We build teaching machines to order for single schools and museums. They ask for a six-wheeled rocker-bogie rover on which pupils can see, take apart and program a planetary rover's suspension. It drives by gamepad or program on floors, grass and paving, in dry weather, at 5 to 35 °C. It travels by car or as air baggage, and one adult lifts it.

Experiments ride on top. They bolt to the pattern of the inch-sized sets that schools own: 12.7 mm holes at 38.1 mm pitch, each ringed by M3 clearance holes on a 19.56 mm circle. Schools have chargers for 14.8 V packs, and the pack must come out without tools. A lit display shows messages to the class. Repairs use hand tools.

We have mills, lathes, saws, a press brake, welding and printers; local firms cast, mould, grind, plate, cut sheet and gears, and make circuit boards.

| Target | Value |
|---|---|
| Yearly volume | 20 |
| Selling price | about €6,000, of which parts and labour €3,500 |
| Size, ready to drive | at most 850 long, 600 wide, 700 mm high |
| Mass without payload | at most 12.5 kg |
| Payload on top | 1 kg |
| Pack | 14.8 V, at most 100 Wh (air baggage rule) |
| Draw and running time, level ground | 27 W, 3.3 h |
| Speed, level ground | at least 0.2 m/s |
| Turning radius, to the rover's middle | at most 0.55 m |
| Slope, lasting | 10° |
| Step | 40 mm |
| Lit display | at least 170 x 80 mm |

# The design

**What the ground asks**

I plan for 11.3 kg and the 1 kg payload: 12.3 x 9.81 = 121 N, or 60 N a side. The bogie pivot lies 188 mm ahead of the rocker axis and the rear axle 183 mm behind it. With the centre of mass about 50 mm ahead of that axis, which is an estimate, the front, middle and rear wheels of a side carry about 10, 28 and 22 N.

Three rough cases size the structure:
- One wheel briefly carries a whole side, 60 N.
- A caught wheel is pushed by the other five at stall, 5 x 1.27 / 0.076 = 84 N at its axle.
- A pupil pushes the head with 30 N.

**Wheels and drive**

A 10° slope takes 121 x sin 10° = 21 N, and rolling about 6 N more. Shared by six wheels of 76 mm radius, that is 0.34 N m each. A 25 mm gearmotor rated at 0.39 N m lasting and 1.27 N m at stall covers it. At 198° a second it gives 0.26 m/s unloaded.

Bearings of their own would suit the wheels better, but six sets work against the price aim. The gearbox's bush carries the wheel instead, so the motor reaches into the rim and the wheel's middle stands only 9.5 mm beyond the bush. At 84 N the flatted 4 mm shaft sees about 145 MPa.

**Turning without skidding**

Skid steering would save four motors. Dragging the corner tyres sideways takes about 0.8 x 64 N x 0.296 m = 15 N m, while the six drives give 5.4 N m at their lasting torque and 11 N m at 0.78 N m each. So the four corners steer, 45° each way. Turning a standing rear wheel takes about 0.4 N m (22 N x 0.8 x 22 mm, a quarter of the tyre's width), and the steering motors are limited to 0.78 N m.

The steering shaft takes the push on a caught wheel. The axle lies 140 mm below the lower bearing: 84 N x 140 mm = 11.8 N m, or about 470 MPa in a 6.34 mm shaft. Soft 303 stainless would yield well below that, so the shaft is hardened 420. Two flanged bearings 26 mm apart share that moment at roughly 450 and 530 N; bearings of this size stand about 600 N at rest, so the margin is thin. Both sit in one through bore, so they line up.

An absolute encoder is geared 3:1 to the shaft. The 90° of steering turns it 270°, so its reading is never ambiguous; 4:1 would use the whole turn. The gears' play is worth about 0.5° at the wheel.

**Keeping six wheels down and the body level**

The two rockers must be tied so that the body keeps their mean angle. A bevel gear differential would take the middle of the body, where the boards lie, and hide the lesson. A bar across the deck, with a turnbuckle to a post on each rocker, is cheaper and in plain view. The turnbuckles also trim the body.

I size the rods for 60 N on one rear wheel with its rocker swung fully up. The wheel then stands 259 mm behind the rocker axis and the rod pulls 89 mm from it: 60 x 259 / 89 = 175 N. In the 12.7 mm solid aluminium bar that makes about 135 MPa at the clamp, half its yield. The other rod pulls the same way, so the bar's pivot takes about 340 N, 32 mm above its upper bearing. That bearing then sees some 750 N, more than the 600 N it stands at rest, so hard drops are to be tested. A larger one that stands over 750 N must replace it, in a block of its own.

Both rockers turn on one 12.7 mm cross tube through the body. Stub axles would load the thin side walls in bending. With 84 N on a caught middle wheel, 112 mm outside the body's hub, the tube sees 9.4 N m and 63 MPa. Lugged collars stop the rockers at 30.9° one way and 27.1° the other. The bogies swing from -39.2° to 35.8°.

**One hole pattern for everything**

The experiments fix the pattern of the deck, 12.7 mm holes at 38.1 mm pitch, so I use it throughout. A welded frame would be stiffer but cannot be taken apart. Channels of 38.1 mm with 2.3 mm walls, in 6061-T6, are sawn from stock and drilled. Flat links, metal walls and metal plates are laser-cut 5052 sheet. Aluminium keeps the mass within one adult's lift.

At 20 rovers a year no mould pays. Covers, head and battery box are printed in PLA, whose softening point near 55 °C is above the working range, though a car parked in the sun can pass it. As the rover travels by car, every PLA piece must be printed in ASA instead, which softens near 100 °C but warps more in printing. The 120 rims are sintered from nylon powder. Clamps and bearing blocks are milled, with slits where they grip a shaft or tube. Shafts that run in ball bearings are ground 0.01 mm under the bearing's bore.

**Display and mast**

A 64 x 32 lamp panel shows 190 x 93 mm through its bezel. It stands on one-inch PVC pipe, which is cheap and passes the leads inside. A 30 N push at the head's middle, 208 mm above the deck, gives 6.2 N m and 3 MPa in the pipe.

**Power and leads**

The computer, display and light take 17 W from the pack, and driving about 10 W. A 6,750 mAh pack holds 99.9 Wh, just under the air limit. It lies in a box on the deck, under a snap-on lid and a strap, and comes out without tools.

Five two-channel controllers plug into one board. Plugs of five, six and seven poles keep steering motors, drive motors and controllers apart. A 10 A fuse and the main switch cut everything. The computer has a gamepad receiver; its driving program isn't shown and must be tried.

Sleeved leads run mostly inside the channels and hang in loops at the bogie pivots. A grip inside each side wall keeps their pull off the board. The shortest spare length at full swing is about 9 mm by layout, still to be tested.

**Putting it together and taking it apart**

1. Build legs, steering units, rockers and bogies on the bench. Each steering bearing block is tightened only after the coupler has centred its shaft.
2. Screw the tray of boards and the side walls to the floor, and pass the cross tube through.
3. Slide on collars and suspension, and set both stop lugs alike.
4. Plug in the ten motors and close the grips while the body is open.
5. Fit the deck with its differential, then turnbuckles, mast, head, end walls and battery.

For service the floor comes down with its tray, by hand tools; the leads have slack for that.

**Check against the brief**

The model below still lacks the changes asked for here; the stop button, the drive gearboxes, the differential's larger bearing, the ASA prints and the weak spots below hold up its release.

- **Volume:** met in method; no piece made here needs a mould or die.
- **Price:** not costed, which must be done before release. Stock channel, a common hole pattern, printed covers, PVC pipe and wheels without bearings serve it.
- **Size:** met. It is about 745 mm long, 760 with the wheels turned, 539 wide over the middle tyres and 600 high, against 850, 600 and 700. As air baggage it is oversize, its sides adding up to 1.88 m against the usual 1.58 m; the buyer must be asked.
- **Mass:** met as modelled, 11.3 of 12.5 kg. The changes, chiefly the drive gearboxes, may add 1.2 kg at most.
- **Payload:** met by calculation for steady driving; the 1 kg is in every weight above, and 22 N on a rear wheel puts at most about 275 N on the differential's pivot bearing. Hard drops are to be tested, with its larger replacement.
- **Pack:** met, 14.8 V and 99.9 of 100 Wh.
- **Draw and running time:** met by calculation. 27 W for 3.3 h uses 89 of 99.9 Wh; the pack's loss at 5 °C is to be measured.
- **Speed:** met, about 0.25 m/s with rolling drag, against 0.2.
- **Turning radius:** met, 0.45 of 0.55 m at 45°.
- **Slope:** 0.34 against 0.39 N m if the wheels share evenly; to be tested. Rolling drag over 10 N, as grass may cause, takes more; the new gearboxes must cover it.
- **Step:** not met as modelled, and to be tested once changed. One middle wheel at a time needs about 0.56 N m from each motor. Both at once need 0.96 N m, under stall but over the 0.78 N m advised for the gearbox, and the tyres must grip. At 0.8 grip a front tyre holds 8 N, not the 12.6 N this asks, so the others need about 1.08 N m. The drive gearboxes must stand the motor's full 1.27 N m for short spells; larger ones may need new clamps and channels.
- **Display:** met, 190 x 93 mm against 170 x 80.

Weak spots, open until mended:
- In the tightest turn the outer rear leg swings 26° toward the body and clears it by an estimated 3 mm. With that wheel raised it can touch from about 29°, so the controllers must stop it at 26°, not 45°.
- The left front motor cap can meet the head when its rocker and bogie are both raised far; the mast must stand 38.1 mm nearer the middle.
- The encoder gears' centre distance scatters, and an estimated 8% of pairs may bind, so the teeth need more play. That is for PLA mounts; pairs on ASA ones must be checked anew.
- Dragged sideways, a middle wheel bends its motor's 4 mm shaft with about 2 N m (28 N x 0.8 x 76 mm, plus its weight), some 370 MPa. The rover is to be lifted, not dragged, but the new gearboxes' shafts must stand it.
- Bearings are unsealed, which suits dry weather only. The motors have no interference suppression, which must be added, and there is no emergency stop button. That can't stay, with pupils' fingers near driven wheels: a latching button on the deck must cut the motors' supply, at the cost of some room for experiments. As there are no brakes, it must be checked that the rover then stays put on a 10° slope.

design.py (build123d, millimetres) builds the pieces and their assembly, and ends with product, the parts list, where each made piece names the folder of its shop programs. Its other words: bodies: what moves as one, the first standing still; joins: how the copies of a body hold; joints: a tree, each at 0 in the pose drawn; stops: copies that meet at the end of a range; loops: pins that close a linkage; couples: gears, screws, belts and cables; rolls: how it runs on the floor; cables: drawn only; order: each copy with the way it comes from, and how far; show: about six seconds of the product at work; along: threaded on before the wire is fixed; carries: the load of its use; yearly: how many are made in a year; spec: the ratings, loads, sizes and flows of such a product; drives: what moves each axis; tools: tool points with their payload. Part 1 of 3:

FILE: design.py
"""Six-wheeled rocker-bogie teaching rover. The nose points to -y, the rover's left side to +x."""
import math
from collections import defaultdict

from build123d import *


# Hole pattern of channels, plates and links
PITCH = 19.05
CELL = 2 * PITCH
WALL = 2.3
BIG_HOLE = 12.7
SCREW_HOLE = 3.6
RING = 9.78                                    # radius of the hub circle
HUB_STEP = RING * math.cos(math.radians(45))
CORNER = PITCH * math.cos(math.radians(45))    # holes on the 38.1 mm circle
EDGE = PITCH - CORNER
INSIDE = PITCH - WALL
PIVOT_HOLE = 13.1                              # opened where a tube passes
THREAD = 3                                     # M3 throughout, with thread locker in tapped metal
CLEAR = 3.4
LEAD_IN = 0.3
EDGE_BREAK = 0.3                               # on the outlines and holes of deck, floor and side walls, from both faces
PRESS = 0.01                                   # interference of a bearing in its seat
SLIDE = 0.01                                   # a ground shaft is that much under its bearing (g6)

# Body
BODY_CELLS = (6, 8, 3)
BODY_W, BODY_L, BODY_H = (n * CELL for n in BODY_CELLS)
DECK = BODY_H / 2 + WALL
FLOOR = -BODY_H / 2
PIVOT_Y = PITCH
CABLE_HOLE, CABLE_BORE = 22, 19
LEAD_HOLE, LEAD_BORE = 9, 6.5                  # the grommets in the mast's sockets
LEAD_AT, DECK_BORE = (-5 * PITCH, PITCH), 9.5  # the large hole under the battery box's end takes its leads
CABLE_HOLES = (PIVOT_Y, PIVOT_Y + CELL)
BRACKET_LEG, BRACKET_WALL, BRACKET_L = 31.75, 3.2, 25.4
SIDE_MOUNT_L, SIDE_MOUNT_BAR = 36, 11.11       # 7/16 inch square bar
WINDOW_T = 3
PLAQUE = (160, 60, 5)
PLAQUE_Z = -2
PLAQUE_SCREWS = ((70, -20), (-70, 20))
NETWORK_X, NETWORK_HOLE, RADIO_X = -PITCH, 22, PITCH
USB_PLUG = (12, 4.5, 7)                        # USB A
SWITCH_AT, FUSE_AT, LIGHT_SWITCH_AT = (3 * PITCH, 7 * PITCH), (-3 * PITCH, 5 * PITCH), (-5 * PITCH, 4 * PITCH)
LIGHT_SWITCH_HOLE = 6.2

# Electronics
TRAY = (164, 276, 3)                           # passes between the corner brackets, so that it comes out with the floor
TRAY_POSTS = [(x * 2 * CELL, y * 3 * CELL) for x in (-1, 1) for y in (-1, 1)]
POST_H, DRIVER_POST_H = 8, 15
BOARD = (136, 196, 1.6)
BOARD_Y, BOARD_R = 40, 3
BOARD_POSTS = [(x * 62, y * 92) for x in (-1, 1) for y in (-1, 1)]
DRIVER = (48, 42, 1.6)
DRIVER_HOLES = [(x * 21, y * 18) for x in (-1, 1) for y in (-1, 1)]
DRIVERS = ((-27, -52), (27, -52), (-27, 6), (27, 6), (-27, 64))
TERMINAL_PITCH = 3.5
PIN_PITCH, PLUG_H = 2.5, 9.8                   # JST XH, upright
POWER_AT, HEADER_AT = (-PIN_PITCH / 2, -27), (0, 24.5)  # on the control board, from a motor controller's middle
POWER_POLES, POWER_PINS = 7, (0, 1, 3, 4, 5, 6)         # a controller's plug has an empty pole between supply and motors, so that it fits no motor's socket
XH_SOCKET, XH_FRONT, XH_WALL = (4.9, 5.75, 7), 2.35, 0.85  # length less the row of pins, width, height
XH_PLUG_H = 7.5
PLUG_X = 61
PLUG_Y = {"front drive": -60, "front steering": -40, "middle drive": 0, "rear steering": 24, "rear drive": 43}
POLES, SLEEVE_D, CORES_D = {"drive": 6, "steering": 5}, {"drive": 7, "steering": 6}, {"drive": 3.3, "steering": 3.5}
GRIP_X, GRIP, GRIP_PITCH, GRIP_SQUEEZE = 96, (8, 6), 7.5, 0.3  # a jaw's width and height
GRIP_SEATS = {-1: "drive", 0: "steering", 1: "drive"}          # behind each grommet
GRIP_SCREWS = [(0, k * CELL) for k in (-1, 0, 1)]
LEAD_PLUG, LEAD_PLUG_AT = (7, 8.5, 22), (-6, 0, 26)            # in each leg's upright, from the axle
ALARM, ALARM_AT = (40, 25, 11), (3 * PITCH, 5 * PITCH)         # stuck under the deck
SUPPLY_AT, SUPPLY_PITCH, SUPPLY_DEPTH = (61, 72), 5.08, 5
HEAD_PLUG_AT, BUS_PLUG_AT, LIGHT_PLUG_AT = (30, -92), (-30, -92), (30, 93)
COMPUTER = (85, 56, 1.6)
COMPUTER_AT = (-30, -98)
COMPUTER_HOLES = [(x, y) for x in (-39, 19) for y in (-24.5, 24.5)]

# Battery box
BOX = (184, 54, 67)
BOX_AT = (-6, 1)
BOX_WALL = 2.4
BOX_SCREWS = [(x * 2 * CELL - BOX_AT[0], -BOX_AT[1]) for x in (-1, 1)]
PLUG_BAY = (7, 32, 55)
LEAD_Z = 30
POWER_PLUG, POWER_PLUG_AT, POWER_PITCH = (24, 16, 8.2), (-62, -14), 7.2  # XT60
LEAD_SLOT = (9, 26)
LID_T, LID_H, LID_WALL = 2.5, 7, 1.8
BARB, PLAY = 0.7, 0.3                          # a catch's depth, and the gap a side round a printed piece
PACK = (152, 46, 38)
PACK_RIB = 4.4
PACK_PAD = (150, 40, 3)                        # foam between the pack and the plug and meter above it
STRAP, STRAP_X, STRAP_Y = (10, 1), -PITCH, 15.2  # it passes through two of the deck's large holes
METER, METER_BODY = (89.6, 49.6, 3), (84, 44, 21)
METER_X = 38

# Mast and head
MAST_AT = (3 * PITCH, -5 * PITCH)
MAST_D, MAST_WALL, MAST_L = 33.4, 3.4, 146
SOCKET_D, SOCKET_H, SOCKET_FLOOR = 39, 26.5, 4.5
SOCKET_EAR, SOCKET_PINCH, SOCKET_SCREWS = (25.5, 9), 22, (10, 20)
HEAD = (203, 60, 105)
HEAD_TURN = 3.5
HEAD_WALL, HEAD_R, BACK_T, BEZEL_T = 3, 6, 2.4, 2.4
HEAD_FLOOR, HEAD_PLATE = 7, (76, 26, 4)        # the floor is clamped between the socket and a tapped plate
HEAD_WINDOW = (190, 93)
PANEL, PIXEL, MASK_T = (192, 12, 96), 3, 0.5
SEAM, BEZEL_LAP = 0.2, 8
TOP_SCREWS = ((4.5, -10), (4.5, 10))
BACK_SCREW, LAP_SCREWS = (95, 46), ((-4, -25), (-4, 25))
INSERT_D, INSERT_L = 4, 4
FACE_BOARD, FACE_BOARD_X, FACE_BOSS = (68.6, 53.3, 1.6), 50, 6
FACE_BOARD_HOLES = ((-20.3, -24.1), (-19, 24.1), (31.8, -19), (31.8, 8.9))  # Uno R3 pattern

# Suspension
SIDE_X = 156.5
TUBE_D, TUBE_WALL = 12.7, 1.6
CROSS_TUBE_L, CROSS_TUBE_BORE = 381, 9
ROCKER_L, ROCKER_NOSE = 12 * PITCH, 4 * PITCH
LINK_W, LINK_SPAN, LINK_SLOPE = 32, 4 * CELL, 45
BOGIE_RISE, BOGIE_DROP = 3 * CELL, CELL
SHIM_T, LINK_SPACER = 1, 7
SPACER_D, SPACER_SEAT = 6, 5.94                # the seat is reamed 0.06 tight
BOGIE_SHAFT_L = 2 * (PITCH + SHIM_T)           # a sleeve between the rocker's links
STUD_D, STUD_L, STUD_HOLE = 8, 75, 8.2
COLLAR_D, COLLAR_T, COLLAR_PINCH, COLLAR_SEAT = 28.5, 9, 9.8, 4
COLLAR_NOSE, STUD_PINCH = (12, 6.5), 8         # the nose reaches through the bogie's link to the rocker's
LUG_W, LUG_REACH, LUG_SET = 5, 22, -1.9        # the stop collar's lug, and its angle from plumb under the rocker
CAP_HEAD = 5.5
THRUST_D, THRUST_T = 19, 0.9
PIVOT_BEARING = (12.7, 19.05, 3.97)            # R1212
PIVOT_BLOCK_T, PIVOT_SEAT = 6.5, 4.3
CONNECTOR = (33, 18, 4)
LEG_TIE_T = 6.35                               # 1/4 x 3/4 inch bar
HUB_HALF, HUB_NOSE, HUB_T, HUB_PINCH, HUB_R = 10.5, 15.5, 8, 11.5, 2
SLIT = 1
TIE_D, TIE_W, TIE_AT = 17, 3.6, 15
ARM_TIE, ARM_TIE_HEAD = (2.5, 1), (4.5, 4.5, 3.5)  # a cable tie's band and head
BOGIE_RANGE = [-39.2, 35.8]                    # from the spacers on the rocker's links to the middle channel on its stiffener

# Differential
BAR_L, BAR_Y = 343, 5 * PITCH
POST_L, POST_FOOT = 76.2, 9.5
BALL_OUT = 6.5
BEAM_W, BEAM_T = 9.5, 6.35
BAR_CLAMP_T, BAR_CLAMP_RISE, BAR_CLAMP_PINCH = 6.35, 17, 9.5
BAR_CLAMP_FOOT, BAR_CLAMP_ROUND = (8, 13.5), 8
CLAMP_HALF, CLAMP_CROWN = 10, 3.5
PIN_TAIL, PIN_SPACER = 2, 2
ROD_END_L, TURNBUCKLE_L = 22, 42
ROD_END_EYE, BALL_NECK = 3.2, 4                # they let the rod tilt 28 degrees, and the rockers' stops ask 22

# Steering
STEER_GAP = 50.8                               # from the steering channel down to the leg
STEER_RANGE = 45                               # the controllers' limit; the stop pin meets the horns a degree further on
SHAFT_D, SHAFT_FLAT, SHAFT_L, FLAT_L = 6.35, 2.7, 53, 5
STEER_BEARING, BEARING_FLANGE = (6.35, 15.875, 4.98), (17.5, 1.07)  # FR4ZZ
CLIP, CLIP_GROOVE, CLIP_PLAY = (11, 0.7), (5, 0.75), 0.05          # DIN 6799
BLOCK, BLOCK_T, SCALLOP_R, SCALLOP = 33, 6, 12, 4
BLOCK_BOSS, BLOCK_HOLE = 2, 3.2
BARREL_D, BLOCK_L = 21, 29                     # one bore holds both bearings, 26 apart
SPACER_BORE = 6.5
WASHER = (3.2, 7, 0.5)
STANDOFF_D, STANDOFF_L = 6.35, PITCH
MOTOR_MOUNT_D, MOTOR_MOUNT_T, MOTOR_MOUNT_SINK = 27, 4.2, 2
SPIGOT, BOSS_HOLE = (12.65, 2), 7.1            # they centre the motor on the channel's large hole
COUPLER_D, COUPLER_L, COUPLER_GAP = 12, 14.5, 0.5
COUPLER_EAR, COUPLER_NECK, COUPLER_PINCH = (10.5, 10), 1.7, 7  # the ear starts under the heads of the motor mount's screws
COUPLER_PINCHES, COUPLER_SCREWS = (4.5, 11.5), (3, 11.5)       # from the motor's end
RING_BOSS = 8.4                                # bears on a bearing's inner ring only
MODULE, GEAR_TEETH, PINION_TEETH, BACKLASH = 0.8, 48, 16, 0.08
GEAR_T, PINION_T, PINION_HUB = 5, 7, (10.4, 6)
CUP_D, CUP_BORE, CUP_H, CUP_FLOOR = 31, 26.4, 8, 1.5  # the gear's foot, round the block's barrel
ENCODER_X = MODULE * (GEAR_TEETH + PINION_TEETH) / 2
ENCODER_D, ENCODER_H, ENCODER_SHAFT, ENCODER_BUSH = 12.2, 11, 3.175, 6
MOUNT_GAP, MOUNT_H, MOUNT_WEB, LEDGE_T = 2, 26, 3, 5
MOUNT_NOSE, MOUNT_TAIL, MOUNT_ROOM = 30, 26, 21
NOTCH, NOTCH_PITCH = (3, 4, 1.6), 4
STOP_X = 1.5 * PITCH
CAP_D, CAP_TOP, CAP_WALL = 41, 100, 1.6
CAP_BASE, CAP_BASE_TOP, CAP_TAIL, CAP_APRON = 42.4, 28, 42, 8
TONGUE_ROOT, TONGUE_W, TONGUE_T = 26, 15, 2.4  # the tongue tapers to half its thickness

# Wheels
MOTOR_D, GEARBOX_L, CAN_L, ENCODER_CAP_L = 25, 25, 31, 15
MOTOR_SHAFT, MOTOR_FLAT, MOTOR_SHAFT_L, MOTOR_BOSS, MOTOR_SCREWS = 4, 1.5, 12.5, (7, 2.5), 8.5
MOTOR_CLAMP_T, MOTOR_CLAMP_PINCH = 10, 17
MOTOR_FACE, WHEEL_X = 58, 70                   # from the middle of the leg's upright
TYRE_R, TYRE_W, CROWN_R, TREAD, TREAD_COUNT = 76, 86, 160, 2.8, 18
RIM_R, RIM_WALL, RIM_HALF, RIM_LIP, RIM_DISC, SPOKES = 48, 3, 39, (4, 3), 4, 5

# Places that follow from the sizes
COS, SIN = math.cos(math.radians(LINK_SLOPE)), math.sin(math.radians(LINK_SLOPE))
LEG_TOP = -PITCH - STEER_GAP
LEG_REACH = 4 * PITCH
AXLE_DROP = -LEG_TOP + 7 * PITCH
BLOCK_TOP = -PITCH - STANDOFF_L
MOUNT_TOP = BLOCK_TOP - MOUNT_GAP
MOUNT_FOOT = MOUNT_TOP - MOUNT_H
WEB_FOOT = BLOCK_TOP - BLOCK_T - MOUNT_WEB
BEARING_STACK = BLOCK_L + 2 * BEARING_FLANGE[1]
BEARING_SPACER = BEARING_STACK - 2 * STEER_BEARING[2]
BEARING_FOOT = BLOCK_TOP + BLOCK_BOSS - BLOCK_L - BEARING_FLANGE[1]
SHAFT_FOOT = LEG_TOP - WALL - HUB_T
SHAFT_GROOVE = BEARING_FOOT + BEARING_STACK + CLIP_PLAY - SHAFT_FOOT
COUPLER_TOP, COUPLER_STEP = -PITCH - COUPLER_GAP, COUPLER_L / 2
SHAFT_FLATS = (HUB_T / 2, COUPLER_TOP - COUPLER_SCREWS[1] - SHAFT_FOOT)
GEAR_Z = LEG_TOP + CUP_H
GEAR_BOSS = BEARING_FOOT - LEG_TOP
PINION_Z = GEAR_Z - (PINION_T - GEAR_T) / 2
REAR_Y = ROCKER_L - ROCKER_NOSE + CELL
BOGIE_AT = (-ROCKER_NOSE - LINK_SPAN * COS, -LINK_SPAN * SIN)
ARM_AT = (-BOGIE_RISE * COS, BOGIE_RISE * SIN)
FRONT_Y = ARM_AT[0] - 7 * PITCH
ARM_TIE_AT = (ARM_AT[0] - CELL + HUB_STEP, ARM_AT[1] - INSIDE)  # through two screw holes of the arm's web
MIDDLE_AT = (BOGIE_DROP * COS, -BOGIE_DROP * SIN)
MIDDLE_AXLE = (MIDDLE_AT[0] + 3 * PITCH, MIDDLE_AT[1] - 2 * CELL)
ROCKER_SWING = 45 - math.degrees(math.asin((LUG_W + CAP_HEAD) / 2 / PITCH))  # until a screw's head on the rocker meets the lug
ROCKER_RANGE = [round(LUG_SET + k * ROCKER_SWING, 1) for k in (-1, 1)]
PIN_GROOVE = HUB_T + PIN_SPACER + BEARING_STACK + CLIP_PLAY
PIN_L = round(PIN_GROOVE + CLIP_GROOVE[1] + PIN_TAIL)
PIN_TOP = MOUNT_WEB + BLOCK_T + BLOCK_BOSS + BEARING_FLANGE[1] + PIN_SPACER + HUB_T  # above the deck
BAR_Z = DECK + PIN_TOP + WALL + BAR_CLAMP_RISE
PAD_TOP = DECK + BOX_WALL + PACK_RIB + PACK[2] + PACK_PAD[2]
BOARD_TOP = FLOOR + 2 * POST_H + TRAY[2] + BOARD[2]
GRIP_Y = sum(CABLE_HOLES) / 2
HEAD_Z = DECK + 2 * SOCKET_FLOOR + MAST_L + HEAD[2] / 2

BODY_TRIM = 5.8
BOGIE_PITCH = math.atan2(ARM_AT[1] - AXLE_DROP - MIDDLE_AXLE[1], MIDDLE_AXLE[0] - FRONT_Y)
BOGIE_Z = TYRE_R - MIDDLE_AXLE[0] * math.sin(BOGIE_PITCH) - MIDDLE_AXLE[1] * math.cos(BOGIE_PITCH)
REAR_ARM = (REAR_Y - BOGIE_AT[0], -AXLE_DROP - BOGIE_AT[1])
ROCKER_PITCH = math.asin((TYRE_R - BOGIE_Z) / math.hypot(*REAR_ARM)) - math.atan2(REAR_ARM[1], REAR_ARM[0])
PIVOT_Z = BOGIE_Z - BOGIE_AT[0] * math.sin(ROCKER_PITCH) - BOGIE_AT[1] * math.cos(ROCKER_PITCH)

BASE = (Align.CENTER, Align.CENTER, Align.MIN)
TOP = (Align.CENTER, Align.CENTER, Align.MAX)


# Hole patterns: lists of (x, y, diameter)

def four(x, y):
    return [(a * x, b * y) for a in (-1, 1) for b in (-1, 1)]


def diagonal(step):
    return [(-step, step), (step, -step)]


def hub_pattern(x, y, bore=BIG_HOLE):
    ring = four(HUB_STEP, HUB_STEP) + [(RING, 0), (-RING, 0), (0, RING), (0, -RING)]
    return [(x, y, bore)] + [(x + a, y + b, SCREW_HOLE) for a, b in ring]


def opened(holes, *larger):
    """The pattern with some larger holes, less the holes that these would cut into."""
    return [h for h in holes if all(math.dist(h[:2], k[:2]) > (h[2] + k[2]) / 2 + 1.4 for k in larger)] + list(larger)


def plate_holes(columns, rows):
    holes = []
    for i in range(1 - columns, columns):
        for j in range(1 - rows, rows):
            x, y = i * PITCH, j * PITCH
            if (i + columns) % 2 and (j + rows) % 2:
                holes += hub_pattern(x, y)
                holes += [(x + a, y + b, SCREW_HOLE) for a, b in four(CORNER, CORNER) + four(CORNER, EDGE) + four(EDGE, CORNER)]
            else:
                holes.append((x, y, SCREW_HOLE))
    return holes


def channel_holes(length, pivot=None):
    """One face of a channel; x is 0 at the first large hole."""
    count = round(length / PITCH) - 1
    holes = [(-RING, 0, SCREW_HOLE), ((count - 1) * PITCH + RING, 0, SCREW_HOLE)]
    for k in range(count):
        x = k * PITCH
        holes.append((x, 0, PIVOT_HOLE if k == pivot else BIG_HOLE))
        holes += [(x + a, b, SCREW_HOLE) for a, b in four(HUB_STEP, HUB_STEP) + [(0, RING), (0, -RING)]]
        if k:
            holes.append((x - PITCH / 2, 0, SCREW_HOLE))
    for k in range(count + 1):
        holes += [((k - 0.5) * PITCH + a, b, SCREW_HOLE) for a, b in four(PITCH / 2 - EDGE, CORNER)]
    return holes


FLOOR_HOLES = plate_holes(*BODY_CELLS[:2])
DECK_HOLES = opened(FLOOR_HOLES, (0, BAR_Y, BARREL_D + 0.2), (*LIGHT_SWITCH_AT, LIGHT_SWITCH_HOLE))
SIDE_HOLES = opened(plate_holes(*BODY_CELLS[1:]), (PIVOT_Y, 0, PIVOT_HOLE), *[(y, -CELL, CABLE_HOLE) for y in CABLE_HOLES])
FRONT_HOLES = opened(plate_holes(BODY_CELLS[0], BODY_CELLS[2]), (NETWORK_X, 0, NETWORK_HOLE))
WALL_SCREWS = four(BODY_W / 2 - EDGE, CORNER)
WINDOW_HOLES = [(x, y, SCREW_HOLE) for x, y in WALL_SCREWS] + [(x, y + PLAQUE_Z, CLEAR) for x, y in PLAQUE_SCREWS]
PLAQUE_HOLES = [(x, y, SCREW_HOLE) for x, y in PLAQUE_SCREWS]
BOARD_SPOTS = [(x, y + BOARD_Y) for x, y in BOARD_POSTS]
COMPUTER_SPOTS = [(x + COMPUTER_AT[0], y + COMPUTER_AT[1]) for x, y in COMPUTER_HOLES]
DRIVER_SPOTS = [(x + a, y + b) for x, y in DRIVERS for a, b in DRIVER_HOLES]
TRAY_HOLES = [(x, y, CLEAR) for x, y in TRAY_POSTS + BOARD_SPOTS] + [(x, y, 2.9) for x, y in COMPUTER_SPOTS]
LINK_HOLES = [h for k, bore in enumerate((BIG_HOLE, BIG_HOLE, BIG_HOLE, PIVOT_HOLE, STUD_HOLE)) for h in hub_pattern(k * CELL, 0, bore)]
SHIM_HOLES = hub_pattern(0, 0)
PIVOT_PLATE_HOLES = [(0, 0, BIG_HOLE)] + [(x, y, CLEAR) for x, y in four(HUB_STEP, HUB_STEP) + four(CORNER, HUB_STEP)]
MITRE = PITCH - 0.3                            # a channel's corner is cut to clear the sloping one
ROCKER_WEB_HOLES = channel_holes(ROCKER_L, pivot=round(ROCKER_NOSE / PITCH))
ROCKER_FLANGE_HOLES = [h for h in ROCKER_WEB_HOLES if -h[0] * COS + h[1] * SIN < MITRE - 3]
MIDDLE_FLANGE_HOLES = [h for h in channel_holes(5 * PITCH) if -h[0] * COS - h[1] * SIN < MITRE - 3]
MIDDLE_WEB_HOLES = [h for h in channel_holes(5 * PITCH) if h[0] > -EDGE / 2]


# Features that several pieces share

def perforate(holes):
    """Cuts a hole pattern out of the sketch that is open."""
    for d in sorted({h[2] for h in holes}):
        with Locations(*[h[:2] for h in holes if h[2] == d]):
            Circle(d / 2, mode=Mode.SUBTRACT)


def drill(at, along, d, depth):
    """Cuts a round hole from a point, along a direction, out of the part that is open."""
    with Locations(Plane(at, z_dir=along)):
        Cylinder(d / 2, depth, align=BASE, mode=Mode.SUBTRACT)


def rims(part, d, *heights):
    """The round edges of that diameter about the z axis, at those heights."""
    return [e for e in part.edges().filter_by(GeomType.CIRCLE)
            if abs(e.radius - d / 2) < 1e-4 and any((e.arc_center - Vector(0, 0, z)).length < 1e-4 for z in heights)]


def turned(*outline):
    """A piece turned about z from its (radius, z) outline."""
    with BuildPart() as piece:
        with BuildSketch(Plane.XZ):
            Polygon(*outline, align=None)
        revolve(axis=Axis.Z)
    return piece.part


def sleeve(bore, d, length):
    with BuildPart() as piece:
        with BuildSketch():
            Circle(d / 2)
            Circle(bore / 2, mode=Mode.SUBTRACT)
        extrude(amount=length)
    return piece.part


def plate(width, length, thickness, holes, corner=1):
    with BuildPart() as piece:
        with BuildSketch(mode=Mode.PRIVATE) as outline:
            RectangleRounded(width, length, corner)
        circles = [Wire.make_circle(d / 2, Plane((x, y, 0))) for x, y, d in holes]
        extrude(Face(outline.wire(), circles), amount=thickness, dir=(0, 0, 1), clean=False)
    return piece.part


def channel(length, web_holes=None, flange_holes=None):
    """Along x from the first large hole, open toward +z."""
    with BuildPart() as piece:
        with BuildSketch(Plane.YZ.offset(-PITCH)):
            Rectangle(CELL, CELL)
            with Locations((0, WALL)):
                Rectangle(2 * INSIDE, CELL, mode=Mode.SUBTRACT)
        extrude(amount=length)
        for face, holes, depth in ((Plane.XY.offset(-PITCH), web_holes, WALL), (Plane.XZ.offset(-PITCH), flange_holes, CELL)):
            holes = holes or channel_holes(length)
            with BuildSketch(face):
                for d in sorted({h[2] for h in holes}):
                    with Locations(*[h[:2] for h in holes if h[2] == d]):
                        Circle(d / 2)
            extrude(amount=depth, mode=Mode.SUBTRACT)
    return piece.part


# Body

def make_deck():
    return plate(BODY_W, BODY_L, WALL, DECK_HOLES)


def make_floor():
    return plate(BODY_W, BODY_L, WALL, FLOOR_HOLES)


def make_side_wall():
    return plate(BODY_L, BODY_H, WALL, SIDE_HOLES)


def make_front_wall():
    return plate(BODY_W, BODY_H, WALL, FRONT_HOLES)


def make_rear_window():
    return plate(BODY_W, BODY_H, WINDOW_T, WINDOW_HOLES)


def make_plaque():
    return plate(*PLAQUE, PLAQUE_HOLES)


def make_tray():
    return plate(*TRAY, TRAY_HOLES, corner=6)


def make_control_board():
    return plate(*BOARD, [(x, y, 3.2) for x, y in BOARD_POSTS + DRIVER_SPOTS], corner=BOARD_R)


def cord_grip(hole):
    """One jaw of the grip that keeps the suspension's pull off the board's plugs. It squeezes the cores, which lie at z = 0, behind the sleeves' ends."""
    width, height = GRIP
    with BuildPart() as jaw:
        with BuildSketch(Plane.YZ):
            Rectangle(2 * CELL + width, height, align=(Align.CENTER, Align.MAX))
            perforate([(y - GRIP_Y + k * GRIP_PITCH, 0, CORES_D[kind] - GRIP_SQUEEZE) for y in CABLE_HOLES for k, kind in GRIP_SEATS.items()])
        extrude(amount=width / 2, both=True)
        for x, y in GRIP_SCREWS:
            drill((x, y, 0), (0, 0, -1), hole, height)
    return jaw.part


def make_cord_grip_base():
    """Its two legs reach along +x to the side wall."""
    (width, height), wall = GRIP, BODY_W / 2 - GRIP_X
    with BuildPart() as base:
        add(cord_grip(INSERT_D))
        for y in (-CELL, CELL):
            with BuildSketch(Plane.XZ.offset(-y)):
                Polygon((width / 2, -height), (wall, -height), (wall, width / 2), (width + 1, width / 2), (width / 2 + 1, 0), (width / 2, 0), align=None)
            extrude(amount=width / 2, both=True)
            drill((wall, y, 0), (-1, 0, 0), INSERT_D, INSERT_L + 2)
    return base.part


def make_cord_grip_cap():
    return cord_grip(CLEAR)


def make_corner_bracket():
    with BuildPart() as bracket:
        with BuildSketch(Plane.YZ):
            Rectangle(BRACKET_LEG, BRACKET_WALL, align=Align.MIN)
            Rectangle(BRACKET_WALL, BRACKET_LEG, align=Align.MIN)
        extrude(amount=BRACKET_L / 2, both=True)
        for x, y, d in [(0, 0, BIG_HOLE)] + [(x, y, THREAD) for x, y in four(HUB_STEP, HUB_STEP)]:
            drill((x, PITCH + y, 0), (0, 0, 1), d, BRACKET_WALL)
            drill((x, 0, PITCH + y), (0, 1, 0), d, BRACKET_WALL)
    return bracket.part


def make_side_mount():
    with BuildPart() as mount:
        Box(SIDE_MOUNT_L, 2 * EDGE, 2 * EDGE)
        for end in (-1, 1):
            drill((end * CORNER, 0, EDGE), (0, 0, -1), THREAD, 2 * EDGE)
            drill((end * EDGE, EDGE, 0), (0, -1, 0), THREAD, 2 * EDGE)
    return mount.part


def make_battery_box():
    length, width, height = BOX
    with BuildPart() as box:
        with BuildSketch():
            RectangleRounded(length, width, 1)
        extrude(amount=height)
        with Locations((length / 2, 0, 0)):
            Box(2 * PLUG_BAY[0], *PLUG_BAY[1:], align=BASE)
        with Locations((0, 0, BOX_WALL)):
            Box(length - 2 * BOX_WALL, width - 2 * BOX_WALL, height, align=BASE, mode=Mode.SUBTRACT)
        with BuildSketch(Plane.XZ):  # the bay's ceiling slopes, so that it prints without support
            near, far = length / 2 - BOX_WALL, length / 2 + PLUG_BAY[0] - BOX_WALL
            Polygon((near, BOX_WALL), (far, BOX_WALL), (far, PLUG_BAY[2] - PLUG_BAY[0]), (near, PLUG_BAY[2]), align=None)
        extrude(amount=PLUG_BAY[1] / 2 - BOX_WALL, both=True, mode=Mode.SUBTRACT)
        # Ribs under the pack, and stops at its corners
        with Locations(*[(x, 0, BOX_WALL) for x in (-50, 0, 50)]):
            Box(4, width - BOX_WALL, PACK_RIB, align=BASE)
        with Locations(*[(STRAP_X - BOX_AT[0], k * PITCH - BOX_AT[1], 0) for k in (-1, 1)]):  # slots for the strap
            Box(BIG_HOLE, 9, BOX_WALL, align=BASE, mode=Mode.SUBTRACT)
        with Locations(*[(x, y, BOX_WALL) for x, y in four(PACK[0] / 2 + 1.5, width / 2 - 5)]):
            Box(2.4, 8, PACK[2] / 2, align=BASE)
        # Grooves for the lid's barbs
        with Locations(*[(0, side * width / 2, height - 3) for side in (-1, 1)]):
            Box(32, 2 * (BARB + PLAY), 2.8, mode=Mode.SUBTRACT)
        for x, y in BOX_SCREWS:
            drill((x, y, 0), (0, 0, 1), CLEAR, BOX_WALL)
        x, y = LEAD_AT[0] - BOX_AT[0], LEAD_AT[1] - BOX_AT[1]
        drill((x, y, 0), (0, 0, 1), BIG_HOLE + 2 + 2 * PLAY, BOX_WALL)  # round the grommet
        with BuildSketch(Plane.YZ.offset(-length / 2)):  # the leads bulge out through the end wall
            with Locations((y, 0)):
                SlotOverall(2 * LEAD_SLOT[1], LEAD_SLOT[0], rotation=90)
        extrude(amount=BOX_WALL, mode=Mode.SUBTRACT)
    return box.part


def make_battery_lid():
    length, width = BOX[0] + 2 * PLAY, BOX[1] + 2 * PLAY
    with BuildPart() as lid:
        with BuildSketch(Plane.XY.offset(LID_T)):
            RectangleRounded(length + 2 * LID_WALL, width + 2 * LID_WALL, 1.5)
            with Locations((METER_X, 0)):
                Rectangle(METER_BODY[0] + 2 * PLAY, METER_BODY[1] + 2 * PLAY, mode=Mode.SUBTRACT)
        extrude(amount=-LID_H)
        Box(length, width, LID_H, align=TOP, mode=Mode.SUBTRACT)
        with BuildSketch(Plane.YZ):  # barbs
            Polygon((width / 2, LID_T - LID_H), (width / 2, -1.7), (width / 2 - PLAY - BARB, -2.5), align=None)
            mirror(about=Plane.YZ)
        extrude(amount=15, both=True)
    return lid.part


# Mast and head

def make_mast():
    return sleeve(MAST_D - 2 * MAST_WALL, MAST_D, MAST_L)


def make_mast_socket():
    reach, width = SOCKET_EAR
    with BuildPart() as socket:
        with BuildSketch() as outline:
            Circle(SOCKET_D / 2)
            Rectangle(reach, width, align=(Align.MIN, Align.CENTER))
            fillet(outline.vertices().filter_by_position(Axis.X, 1, reach - 1), 4.5)
            perforate([(0, 0, LEAD_HOLE)] + [(x, y, CLEAR) for x, y in four(HUB_STEP, HUB_STEP)])
        extrude(amount=SOCKET_H)
        drill((0, 0, SOCKET_FLOOR), (0, 0, 1), MAST_D, SOCKET_H)
        drill((0, 0, WALL), (0, 0, 1), BIG_HOLE, SOCKET_H)  # leaves a web for the grommet
        chamfer(rims(socket, MAST_D, SOCKET_H), LEAD_IN)
        Box(reach, SLIT, SOCKET_H, align=(Align.MIN, Align.CENTER, Align.MIN), mode=Mode.SUBTRACT)
        for z in SOCKET_SCREWS:
            drill((SOCKET_PINCH, width / 2, z), (0, 1, 0), 6, width)
            drill((SOCKET_PINCH, 0, z), (0, 1, 0), CLEAR, width)
            drill((SOCKET_PINCH, 0, z), (0, -1, 0), THREAD, width)
    return socket.part


def head_half(side):
    """The half of the head's shell toward side * x; the panel slides into a groove behind the bezel."""
    width, depth, height = HEAD
    front, back = -depth / 2, depth / 2 - BACK_T
    groove = front + BEZEL_T + PANEL[1] + 0.4
    with BuildPart() as shell:
        with BuildSketch(Plane.XZ.offset(-back)):
            RectangleRounded(width, height, HEAD_R)
        extrude(amount=back - front)
        chamfer(shell.faces().sort_by(Axis.Y)[0].edges(), 0.8)
        with BuildSketch(Plane.XZ.offset(-back)):
            with Locations((0, (HEAD_FLOOR - HEAD_WALL) / 2)):
                RectangleRounded(width - 2 * HEAD_WALL, height - HEAD_WALL - HEAD_FLOOR, HEAD_R - HEAD_WALL)
            with Locations(*four(BACK_SCREW[0] + 1, BACK_SCREW[1] + 1)):
                RectangleRounded(11, 11, 3, mode=Mode.SUBTRACT)
        extrude(amount=back - groove - 2, mode=Mode.SUBTRACT)
        with Locations((0, groove, 0)):
            Box(PANEL[0] - 16, 6, PANEL[2] - 6, mode=Mode.SUBTRACT)
            Box(PANEL[0] + 2 * PLAY, groove - front - BEZEL_T, PANEL[2] + 2 * PLAY, align=(Align.CENTER, Align.MAX, Align.CENTER), mode=Mode.SUBTRACT)
        with Locations((0, front, 0)):
            Box(HEAD_WINDOW[0], 3 * BEZEL_T, HEAD_WINDOW[1], mode=Mode.SUBTRACT)
        with BuildSketch():
            seam, lap, step = side * SEAM / 2, BEZEL_LAP + side * SEAM / 2, front + (BEZEL_T + side * SEAM) / 2
            Polygon((seam, depth), (seam, step), (lap, step), (lap, -depth), (side * width, -depth), (side * width, depth), align=None)
        extrude(amount=height, both=True, mode=Mode.INTERSECT)
        roof = height / 2 - HEAD_WALL
        if side < 0:
            with BuildSketch(Plane.XZ):  # tab under the other half's roof
                Polygon((-15, roof), (-10, roof - 5), (10, roof - 5), (10, roof), align=None)
            extrude(amount=11 + INSERT_D, both=True)
        else:
            with Locations((0, 0, roof)):
                Box(21, 31, 5.5, align=TOP, mode=Mode.SUBTRACT)
        for x, y in TOP_SCREWS:
            drill((x, y, roof), (0, 0, side), CLEAR if side > 0 else INSERT_D, 5)
        for z in (-BACK_SCREW[1], BACK_SCREW[1]):
            drill((side * BACK_SCREW[0], back, z), (0, -1, 0), INSERT_D, 8)
        for x, y, d in [(0, 0, BIG_HOLE)] + [(x, y, CLEAR) for x, y in four(HUB_STEP, HUB_STEP)]:
            drill((x, y, -height / 2), (0, 0, 1), d, HEAD_FLOOR)
    return shell.part


def make_head_left():
    return head_half(1)


def make_head_right():
    return head_half(-1)


def make_head_plate():
    return plate(*HEAD_PLATE, [(0, 0, BIG_HOLE)] + [(x, y, THREAD) for x, y in four(HUB_STEP, HUB_STEP)], corner=3)


def head_back(side):
    """Outer face at z = 0, inner face up; y is the head's height."""
    with BuildPart() as cover:
        with BuildSketch():
            RectangleRounded(HEAD[0], HEAD[2], HEAD_R)
            with Locations((-side * (HEAD[0] - SEAM) / 2, 0)):
                Rectangle(HEAD[0], 2 * HEAD[2], mode=Mode.SUBTRACT)
            perforate([(side * BACK_SCREW[0], y, CLEAR) for y in (-BACK_SCREW[1], BACK_SCREW[1])])
        extrude(amount=BACK_T)
        if side < 0:
            for x, y in LAP_SCREWS:
                drill((x, y, 0), (0, 0, 1), CLEAR, BACK_T)
        else:
            with BuildSketch(Plane.XY.offset(BACK_T)):  # lap and bosses
                RectangleRounded(18, 64, 3)
                perforate([(x, y, INSERT_D) for x, y in LAP_SCREWS])
                with Locations(*[(FACE_BOARD_X + x, y) for x, y in FACE_BOARD_HOLES]):
                    Circle(INSERT_D)
                    Circle(INSERT_D / 2, mode=Mode.SUBTRACT)
            extrude(amount=FACE_BOSS)
    return cover.part


def make_back_left():
    return head_back(1)


def make_back_right():
    return head_back(-1)


# Suspension

def make_stub_channel():
    return channel(2 * PITCH)


def make_short_channel():
    return channel(4 * PITCH)


def make_arm_channel():
    return channel(5 * PITCH)


def make_leg_channel():
    return channel(6 * PITCH)


def make_bogie_channel():
    return channel(4 * PITCH, flange_holes=channel_holes(4 * PITCH, pivot=0))


def make_rocker_channel():
    with BuildPart() as piece:
        add(channel(ROCKER_L, ROCKER_WEB_HOLES, ROCKER_FLANGE_HOLES))
        split(bisect_by=Plane((-MITRE * COS, 0, MITRE * SIN), z_dir=(COS, 0, -SIN)))
    return piece.part


def make_middle_channel():
    with BuildPart() as piece:
        add(channel(5 * PITCH, MIDDLE_WEB_HOLES, MIDDLE_FLANGE_HOLES))
        split(bisect_by=Plane((-MITRE * COS, 0, -MITRE * SIN), z_dir=(COS, 0, SIN)))
    return piece.part


def make_flat_link():
    with BuildPart() as link:
        with BuildSketch():
            with Locations((LINK_SPAN / 2, 0)):
                SlotCenterToCenter(LINK_SPAN, LINK_W)
            perforate(LINK_HOLES)
        extrude(amount=WALL)
    return link.part


def make_link_shim():
    with BuildPart() as shim:
        with BuildSketch():
            Circle(LINK_W / 2 - 1)
            perforate(SHIM_HOLES)
        extrude(amount=SHIM_T)
    return shim.part


def make_connector():
    return plate(*CONNECTOR, [(x, y, THREAD) for x, y in four(CORNER, EDGE)], corner=2)


def make_leg_tie():
    """Ties the tips of the middle leg's flanges to the outboard flange of the channel above; the butt joint lies at y = 0."""
    with BuildPart() as tie:
        Box(2 * INSIDE, PITCH, LEG_TIE_T, align=BASE)
        for end in (-1, 1):
            drill((end * CORNER, EDGE, 0), (0, 0, 1), THREAD, LEG_TIE_T)
            drill((end * INSIDE, -EDGE, LEG_TIE_T - INSIDE + CORNER), (-end, 0, 0), THREAD, 8)
    return tie.part


def make_cross_tube():
    with BuildPart() as tube:
        add(sleeve(CROSS_TUBE_BORE, TUBE_D - SLIDE, CROSS_TUBE_L))
        chamfer(tube.edges().filter_by(GeomType.CIRCLE), LEAD_IN)
    return tube.part


def make_bogie_shaft():
    with BuildPart() as shaft:
        add(sleeve(STUD_HOLE, TUBE_D - SLIDE, BOGIE_SHAFT_L))
        chamfer(rims(shaft, TUBE_D - SLIDE, 0, BOGIE_SHAFT_L), LEAD_IN)
    return shaft.part


def slit_collar(pinch=COLLAR_PINCH):
    """Cuts the slit and the pinch screw's hole out of the collar that is open."""
    Box(COLLAR_D, SLIT, COLLAR_D, align=(Align.MIN, Align.CENTER, Align.CENTER), mode=Mode.SUBTRACT)
    drill((pinch, COLLAR_SEAT, COLLAR_T / 2), (0, 1, 0), 6, COLLAR_D)
    drill((pinch, 0, COLLAR_T / 2), (0, 1, 0), CLEAR, COLLAR_D)
    drill((pinch, 0, COLLAR_T / 2), (0, -1, 0), THREAD, COLLAR_D)


def make_collar():
    with BuildPart() as collar:
        add(sleeve(TUBE_D, COLLAR_D, COLLAR_T))
        chamfer(collar.edges().filter_by(GeomType.CIRCLE), LEAD_IN)
        slit_collar()
    return collar.part


def make_bogie_collar():
    """Screws onto the stud and presses the rocker's link to the sleeve; its pinch screw then locks it on the thread."""
    with BuildPart() as collar:
        Cylinder(COLLAR_D / 2, COLLAR_T, align=BASE)
        Cylinder(COLLAR_NOSE[0] / 2, COLLAR_NOSE[1], align=TOP)
        chamfer(rims(collar, COLLAR_D, 0, COLLAR_T), LEAD_IN)
        drill((0, 0, COLLAR_T), (0, 0, -1), STUD_D, COLLAR_T + COLLAR_NOSE[1])
        slit_collar(STUD_PINCH)
    return collar.part


def make_stop_collar():
    """The rocker's swing ends where the head of one of its two lower screws meets the lug."""
    with BuildPart() as collar:
        with BuildSketch() as outline:
            Circle(COLLAR_D / 2)
            Rectangle(LUG_W, LUG_REACH, align=(Align.CENTER, Align.MAX))
            fillet(outline.vertices().filter_by_position(Axis.Y, 1 - LUG_REACH, -1), 3.2)
            Circle(TUBE_D / 2, mode=Mode.SUBTRACT)
        extrude(amount=COLLAR_T)
        chamfer(rims(collar, TUBE_D, 0, COLLAR_T), LEAD_IN)
        slit_collar()
        drill((0, 0, COLLAR_T / 2), (0, 1, 0), THREAD, COLLAR_D)
    return collar.part


def make_pivot_block():
    with BuildPart() as block:
        add(plate(2 * INSIDE, 2 * INSIDE, PIVOT_BLOCK_T, [(0, 0, PIVOT_BEARING[1] - 2)] + [(x, y, THREAD) for x, y in four(CORNER, CORNER)], corner=3))
        drill((0, 0, PIVOT_BLOCK_T), (0, 0, -1), PIVOT_BEARING[1] - PRESS, PIVOT_SEAT)
        chamfer(rims(block, PIVOT_BEARING[1] - PRESS, PIVOT_BLOCK_T), LEAD_IN)
        for x in (-EDGE, EDGE):
            drill((x, INSIDE, PIVOT_BLOCK_T - INSIDE + CORNER), (0, -1, 0), THREAD, 6)
    return block.part


def clamp_hub(bore, set_screw):
    with BuildPart() as hub:
        with BuildSketch():
            with Locations(((HUB_NOSE - HUB_HALF) / 2, 0)):
                RectangleRounded(HUB_NOSE + HUB_HALF, 2 * HUB_HALF, HUB_R)
            perforate([(0, 0, bore)] + [(x, y, THREAD) for x, y in four(HUB_STEP, HUB_STEP)])
        extrude(amount=HUB_T)
        chamfer(rims(hub, bore, 0, HUB_T), LEAD_IN)
        Box(HUB_NOSE, SLIT, HUB_T, align=(Align.MIN, Align.CENTER, Align.MIN), mode=Mode.SUBTRACT)
        drill((HUB_PINCH, 0, HUB_T / 2), (0, 1, 0), CLEAR, HUB_HALF)
        drill((HUB_PINCH, 0, HUB_T / 2), (0, -1, 0), THREAD, HUB_HALF)
        if set_screw:  # bears on the shaft's flat
            drill((0, 0, HUB_T / 2), (0, 1, 0), THREAD, HUB_HALF)
    return hub.part


def make_tube_hub():
    return clamp_hub(TUBE_D, False)

def make_shaft_hub():
    return clamp_hub(SHAFT_D, True)


def make_wheel_hub():
    return clamp_hub(MOTOR_SHAFT, True)


def saddle_clamp(outline, bore, thickness, foot, screws, pinch):
    """A slit clamp that stands on its -x face, where two screws hold it."""
    with BuildPart() as clamp:
        extrude(outline, amount=thickness, dir=(0, 0, 1))
        drill((0, 0, 0), (0, 0, 1), bore, thickness)
        chamfer(rims(clamp, bore, 0, thickness), LEAD_IN)
        Box(pinch + CLAMP_CROWN, SLIT, thickness, align=(Align.MIN, Align.CENTER, Align.MIN), mode=Mode.SUBTRACT)
        drill((pinch, 0, thickness / 2), (0, 1, 0), CLEAR, CLAMP_HALF)
        drill((pinch, 0, thickness / 2), (0, -1, 0), THREAD, CLAMP_HALF)
        for y in (-screws, screws):
            drill((-foot, y, thickness / 2), (1, 0, 0), THREAD, 8)
    return clamp.part


def make_motor_clamp():
    half, crown = BLOCK / 2, MOTOR_CLAMP_PINCH + CLAMP_CROWN
    side = [(-INSIDE, half), (MOTOR_D / 2 - half + CLAMP_HALF, half), (MOTOR_D / 2, CLAMP_HALF), (crown, CLAMP_HALF)]
    with BuildSketch() as outline:
        Polygon(*[(x, -y) for x, y in side], *side[::-1], align=None)
        fillet(outline.vertices().filter_by_position(Axis.X, 0, crown - 1), 6)
        fillet(outline.vertices().group_by(Axis.X)[-1], 0.5)
    return saddle_clamp(outline.sketch, MOTOR_D, MOTOR_CLAMP_T, INSIDE, CORNER, MOTOR_CLAMP_PINCH)


# Differential

def make_bar_clamp():
    step, half, crown = BAR_CLAMP_FOOT[0] - BAR_CLAMP_RISE, BAR_CLAMP_FOOT[1], BAR_CLAMP_PINCH + CLAMP_CROWN
    side = [(-BAR_CLAMP_RISE, half), (step, half), (step, CLAMP_HALF), (crown, CLAMP_HALF)]
    with BuildSketch() as outline:
        Polygon(*[(x, -y) for x, y in side], *side[::-1], align=None)
        rear, front = outline.vertices().group_by(Axis.X)[-1].sort_by(Axis.Y)
        fillet(outline.vertices().group_by(Axis.X)[1].sort_by(Axis.Y)[1:3], 3.2)
        fillet(outline.vertices().sort_by_distance(rear)[0], BAR_CLAMP_ROUND)
        fillet(outline.vertices().sort_by_distance(front)[0], 0.5)
    return saddle_clamp(outline.sketch, TUBE_D, BAR_CLAMP_T, BAR_CLAMP_RISE, HUB_STEP, BAR_CLAMP_PINCH)


def beam_bolts(length):
    return [length + BALL_OUT - k * RING for k in (1, 2)]


def cross_drilled(length, stations, bore=0):
    with BuildPart() as rod:
        Cylinder(TUBE_D / 2, length, align=BASE)
        if bore:
            drill((0, 0, 0), (0, 0, 1), bore, length)
        for z in stations:
            drill((0, TUBE_D, z), (0, -1, 0), CLEAR, 2 * TUBE_D)
    return rod.part


BAR_BOLTS = beam_bolts(BAR_L) + [BAR_L - z for z in beam_bolts(BAR_L)]


def make_differential_bar():
    return cross_drilled(BAR_L, BAR_BOLTS)


def make_rocker_post():
    return cross_drilled(POST_L, beam_bolts(POST_L), TUBE_D - 2 * TUBE_WALL)


def make_five_hole_bar():
    with BuildPart() as beam:
        with BuildSketch():
            SlotCenterToCenter(4 * RING, BEAM_W)
            with GridLocations(RING, 1, 5, 1):
                Circle(SCREW_HOLE / 2, mode=Mode.SUBTRACT)
        extrude(amount=BEAM_T)
    return beam.part


def make_pivot_plate():
    return plate(CELL, CELL, WALL, PIVOT_PLATE_HOLES)


def ground_shaft(length, groove, flats):
    """From the hub's end. The flats end in shoulders, so that a set screw cannot slide off them."""
    with BuildPart() as shaft:
        Cylinder((SHAFT_D - SLIDE) / 2, length, align=BASE)
        chamfer(shaft.edges().filter_by(GeomType.CIRCLE), LEAD_IN)
        with BuildSketch(Plane.XY.offset(groove)):
            Circle(SHAFT_D)
            Circle(CLIP_GROOVE[0] / 2, mode=Mode.SUBTRACT)
        extrude(amount=CLIP_GROOVE[1], mode=Mode.SUBTRACT)
        with Locations(*[(0, SHAFT_FLAT, z) for z in flats]):
            Box(SHAFT_D, SHAFT_D, FLAT_L, align=(Align.CENTER, Align.MIN, Align.CENTER), mode=Mode.SUBTRACT)
    return shaft.part


def make_pivot_pin():
    return ground_shaft(PIN_L, PIN_GROOVE, SHAFT_FLATS[:1])


def make_pin_spacer():
    return sleeve(SPACER_BORE, RING_BOSS, PIN_SPACER)


# Steering

def make_bearing_block():
    """From the face of its boss; a flanged bearing goes into each end of the bore."""
    with BuildPart() as block:
        with BuildSketch(Plane.XY.offset(BLOCK_BOSS)):
            RectangleRounded(BLOCK, BLOCK, 3)
            with PolarLocations(BLOCK / 2 + SCALLOP_R - SCALLOP, 4):
                Circle(SCALLOP_R, mode=Mode.SUBTRACT)
            perforate([(x, y, BLOCK_HOLE) for x, y in four(CORNER, CORNER)])
        extrude(amount=BLOCK_T)
        Cylinder(BARREL_D / 2, BLOCK_L, align=BASE)
        drill((0, 0, 0), (0, 0, 1), STEER_BEARING[1] - PRESS, BLOCK_L)
        chamfer(rims(block, STEER_BEARING[1] - PRESS, 0, BLOCK_L), LEAD_IN)
    return block.part


def make_bearing_spacer():  # between the inner rings
    return sleeve(SPACER_BORE, RING_BOSS, BEARING_SPACER)


def make_motor_mount():
    top = MOTOR_MOUNT_T + SPIGOT[1]
    with BuildPart() as mount:
        with BuildSketch():
            Circle(MOTOR_MOUNT_D / 2)
            perforate([(x, y, THREAD) for x, y in four(HUB_STEP, HUB_STEP)] + [(x, 0, CLEAR) for x in (-MOTOR_SCREWS, MOTOR_SCREWS)])
        extrude(amount=MOTOR_MOUNT_T)
        Cylinder(SPIGOT[0] / 2, top, align=BASE)
        chamfer(rims(mount, SPIGOT[0], top), LEAD_IN)
        drill((0, 0, 0), (0, 0, 1), BOSS_HOLE, top)
        for x in (-MOTOR_SCREWS, MOTOR_SCREWS):
            drill((x, 0, top), (0, 0, -1), 6.2, SPIGOT[1] + MOTOR_MOUNT_SINK)
    return mount.part


def make_coupler():
    """From the motor's end. A cross slit parts its two clamps; the set screws' holes go right through, so that it fits either way round."""
    reach, width = COUPLER_EAR
    with BuildPart() as coupler:
        with BuildSketch(Plane.XY.offset(COUPLER_NECK)) as outline:
            Circle(COUPLER_D / 2)
            Rectangle(reach, width, align=(Align.MIN, Align.CENTER))
            fillet(outline.vertices().filter_by_position(Axis.X, 1, COUPLER_D / 2 - 1), 3.2)
        extrude(amount=COUPLER_L - COUPLER_NECK)
        Cylinder(COUPLER_D / 2, COUPLER_NECK, align=BASE)
        drill((0, 0, 0), (0, 0, 1), MOTOR_SHAFT, COUPLER_STEP)
        drill((0, 0, COUPLER_STEP), (0, 0, 1), SHAFT_D, COUPLER_L)
        chamfer(rims(coupler, MOTOR_SHAFT, 0) + rims(coupler, SHAFT_D, COUPLER_L), LEAD_IN)
        Box(reach, SLIT, COUPLER_L, align=(Align.MIN, Align.CENTER, Align.MIN), mode=Mode.SUBTRACT)
        with Locations((0, 0, COUPLER_STEP)):
            Box(reach, 2 * COUPLER_D, SLIT, align=(Align.MIN, Align.CENTER, Align.MIN), mode=Mode.SUBTRACT)
        for z in COUPLER_PINCHES:
            drill((COUPLER_PINCH, 0, z), (0, 1, 0), CLEAR, width)
            drill((COUPLER_PINCH, 0, z), (0, -1, 0), THREAD, width)
        for z in COUPLER_SCREWS:
            drill((0, COUPLER_D, z), (0, -1, 0), THREAD, 2 * COUPLER_D)
    return coupler.part


def make_steering_shaft():
    return ground_shaft(SHAFT_L, SHAFT_GROOVE, SHAFT_FLATS)


def spur_outline(teeth):
    """Involute teeth of 20 degrees, with a tooth on +x."""
    pitch = MODULE * teeth / 2
    base, tip, root = pitch * math.cos(math.radians(20)), pitch + MODULE, pitch - 1.25 * MODULE

    def flank(r, tooth, hand):
        roll = math.acos(min(base / r, 1))
        half = (math.pi * MODULE / 2 - BACKLASH) / (2 * pitch) + math.tan(math.radians(20)) - math.radians(20) - math.tan(roll) + roll
        angle = 2 * math.pi * tooth / teeth + hand * half
        return r * math.cos(angle), r * math.sin(angle)

    start = max(base, root)
    with BuildSketch() as outline:
        with BuildLine():
            for k in range(teeth):
                for hand in (-1, 1):
                    ThreePointArc(*[flank(r, k, hand) for r in (start, pitch, tip)])
                    if start > root:
                        Line(flank(root, k, hand), flank(start, k, hand))
                RadiusArc(flank(tip, k, -1), flank(tip, k, 1), -tip)
                RadiusArc(flank(root, k, 1), flank(root, k + 1, -1), -root)
        make_face()
    return outline.sketch


def make_steering_gear():
    """A cup on the leg, with the teeth on its rim; the boss in its floor carries the lower bearing's inner ring."""
    with BuildPart() as gear:
        extrude(spur_outline(GEAR_TEETH), amount=GEAR_T, dir=(0, 0, 1))
        Cylinder(CUP_D / 2, CUP_H, align=TOP)
        drill((0, 0, CUP_FLOOR - CUP_H), (0, 0, 1), CUP_BORE, CUP_H + GEAR_T)
        with Locations((0, 0, -CUP_H)):
            Cylinder(RING_BOSS / 2, GEAR_BOSS, align=BASE)
        for x, y, d in [(0, 0, SHAFT_D + 0.05)] + [(x, y, CLEAR) for x, y in four(HUB_STEP, HUB_STEP)]:
            drill((x, y, -CUP_H), (0, 0, 1), d, GEAR_BOSS)
    return gear.part


def make_encoder_pinion():
    with BuildPart() as pinion:
        extrude(spur_outline(PINION_TEETH), amount=PINION_T, dir=(0, 0, 1))
        Cylinder(PINION_HUB[0] / 2, PINION_T + PINION_HUB[1], align=BASE)
        drill((0, 0, 0), (0, 0, 1), 3.2, PINION_T + PINION_HUB[1])
        drill((0, 0, PINION_T + PINION_HUB[1] / 2), (0, 1, 0), 2.5, PINION_HUB[0])
    return pinion.part


def encoder_mount(hand):
    """Outboard is +x, and the free end of the steering channel lies toward hand * y."""
    horn, waist, flank, ledge = -27.5, -22.5, 21, ENCODER_X + 8
    with BuildPart() as mount:
        with BuildSketch(Plane.XY.offset(MOUNT_TOP)) as outline:
            Polygon(*[(x, hand * y) for x, y in (
                (horn, MOUNT_NOSE), (horn, 14), (waist, 10), (waist, -10), (horn, -14), (horn, -MOUNT_TAIL), (12.5, -MOUNT_TAIL),
                (flank, -19), (ledge, -5), (ledge, 5), (flank, 21), (12.5, MOUNT_NOSE))][::hand], align=None)
            fillet([v for v in outline.vertices().group_by(Axis.X)[0] if abs(v.Y) > 20], 6)
        extrude(amount=MOUNT_FOOT - MOUNT_TOP)
        under = Plane.XY.offset(MOUNT_FOOT)
        with BuildSketch(under):  # room for the gear and the screws' washers
            Circle(MOUNT_ROOM)
            RectangleRounded(BLOCK + 2, BLOCK + 2, 3)
        extrude(amount=WEB_FOOT - MOUNT_FOOT, mode=Mode.SUBTRACT)
        with BuildSketch(under):  # opening under the encoder's ledge
            with Locations((BLOCK / 2 - 1.5, 0)):
                Rectangle(ledge, 28, align=(Align.MIN, Align.CENTER))
            with Locations((flank, 0)):
                Rectangle(ledge, 3 * MOUNT_NOSE, align=(Align.MIN, Align.CENTER))
        extrude(amount=MOUNT_TOP - LEDGE_T - MOUNT_FOOT, mode=Mode.SUBTRACT)
        with BuildSketch(under):  # the stop pin's track ends in the two horns
            with BuildLine(mode=Mode.PRIVATE) as track:
                CenterArc((0, 0), STOP_X, 180 - STEER_RANGE - 0.2, 2 * (STEER_RANGE + 0.2))
            SlotArc(track.wire(), STANDOFF_D + 1)
            with Locations((horn, 0)):
                Rectangle(5, 38)
        extrude(amount=MOUNT_TOP - LEDGE_T - MOUNT_FOOT, mode=Mode.SUBTRACT)
        with Locations(*[(waist, y, MOUNT_TOP - LEDGE_T - k * NOTCH_PITCH) for y in (-12, 12) for k in (1, 2, 3)]):
            Box(*NOTCH, mode=Mode.SUBTRACT)
        with BuildSketch(Plane.XY.offset(MOUNT_TOP)):  # the web is thinner than its spacers, which take the screws' clamp
            RectangleRounded(BLOCK + 2 * PLAY, BLOCK + 2 * PLAY, 3)
        extrude(amount=BLOCK_TOP - BLOCK_T - 0.2 - MOUNT_TOP, mode=Mode.SUBTRACT)
        for x, y, d in [(0, 0, BARREL_D + PLAY), (ENCODER_X, 0, ENCODER_BUSH + 0.4)] + [(x, y, SPACER_SEAT) for x, y in four(CORNER, CORNER)]:
            drill((x, y, MOUNT_TOP), (0, 0, -1), d, MOUNT_TOP - WEB_FOOT)
    return mount.part


def make_encoder_mount_left():
    return encoder_mount(1)


def make_encoder_mount_right():
    return encoder_mount(-1)


def make_motor_cap():
    """About the steering axis; the free end of the channel lies toward +y."""
    half, tongue = CAP_BASE / 2, INSIDE - 0.2
    with BuildPart() as cap:
        with Locations((0, half, PITCH)):
            Box(CAP_BASE, half + CAP_TAIL, CAP_BASE_TOP - PITCH, align=(Align.CENTER, Align.MAX, Align.MIN))
        with Locations((0, half, CAP_APRON)):
            Box(CAP_BASE, half - PITCH - 0.2, PITCH - CAP_APRON, align=(Align.CENTER, Align.MAX, Align.MIN))
        with Locations((0, 0, PITCH)):
            Cylinder(CAP_D / 2, CAP_TOP - PITCH, align=BASE)
        chamfer(rims(cap, CAP_D, CAP_TOP), 2)
        drill((0, 0, PITCH), (0, 0, 1), 2 * (tongue - CAP_WALL), CAP_BASE_TOP - PITCH)
        drill((0, 0, CAP_BASE_TOP), (0, 0, 1), CAP_D - 2 * CAP_WALL - 2, CAP_TOP - CAP_BASE_TOP - 2.4)
        with Locations(*[(side * (tongue - 1.5), 4 - CAP_TAIL, PITCH) for side in (-1, 1)]):
            Box(3, 8, 8, align=TOP)
        with Locations((0, 0, PITCH)):  # relief, so that the tongues are long enough to bend
            Box(2 * tongue + 2, TONGUE_W + 2, TONGUE_ROOT - PITCH, align=BASE, mode=Mode.SUBTRACT)
        with BuildSketch(Plane.XZ):  # tongues with barbs that snap into the channel's large holes
            Polygon((tongue - TONGUE_T, CAP_BASE_TOP), (tongue - TONGUE_T, TONGUE_ROOT), (tongue - TONGUE_T / 2, -1), (tongue - 0.4, -1), (tongue, 0),
                    (tongue, CAP_BASE_TOP), align=None)
            mirror(about=Plane.YZ)
        extrude(amount=TONGUE_W / 2, both=True)
        with BuildSketch(Plane.XZ):
            Polygon((tongue, 1), (INSIDE + BARB, 4.6), (INSIDE + BARB, 5.2), (tongue, 6), align=None)
            mirror(about=Plane.YZ)
        extrude(amount=2, both=True)
    return cap.part


# Wheels

def make_rim():
    inner, lip, edge = RIM_R - RIM_WALL, RIM_R + RIM_LIP[0], RIM_HALF - RIM_LIP[1]
    with BuildPart() as spokes:
        add(turned((0, 0), (17, 0), (inner + 1, edge - 10), (inner + 1, edge - 2), (15, RIM_DISC), (0, RIM_DISC)))
        with BuildSketch():
            Circle(17)
            with PolarLocations(0, SPOKES):
                Polygon((10, 1), (RIM_R, 5), (RIM_R, 10), (10, 7), align=None)
                Polygon((10, -1), (10, -7), (RIM_R, -10), (RIM_R, -5), align=None)
            perforate([(0, 0, MOTOR_SHAFT + 0.4)] + [(x, y, SCREW_HOLE) for x, y in four(HUB_STEP, HUB_STEP)])
        extrude(amount=RIM_HALF, mode=Mode.INTERSECT)
    with BuildPart() as rim:
        add(turned((inner, -edge), (RIM_R, -RIM_HALF), (lip, -RIM_HALF), (lip, -edge), (RIM_R, -edge),
                   (RIM_R, edge), (lip, edge), (lip, RIM_HALF), (RIM_R, RIM_HALF), (inner, edge)))
        add(spokes.part)
    return rim.part
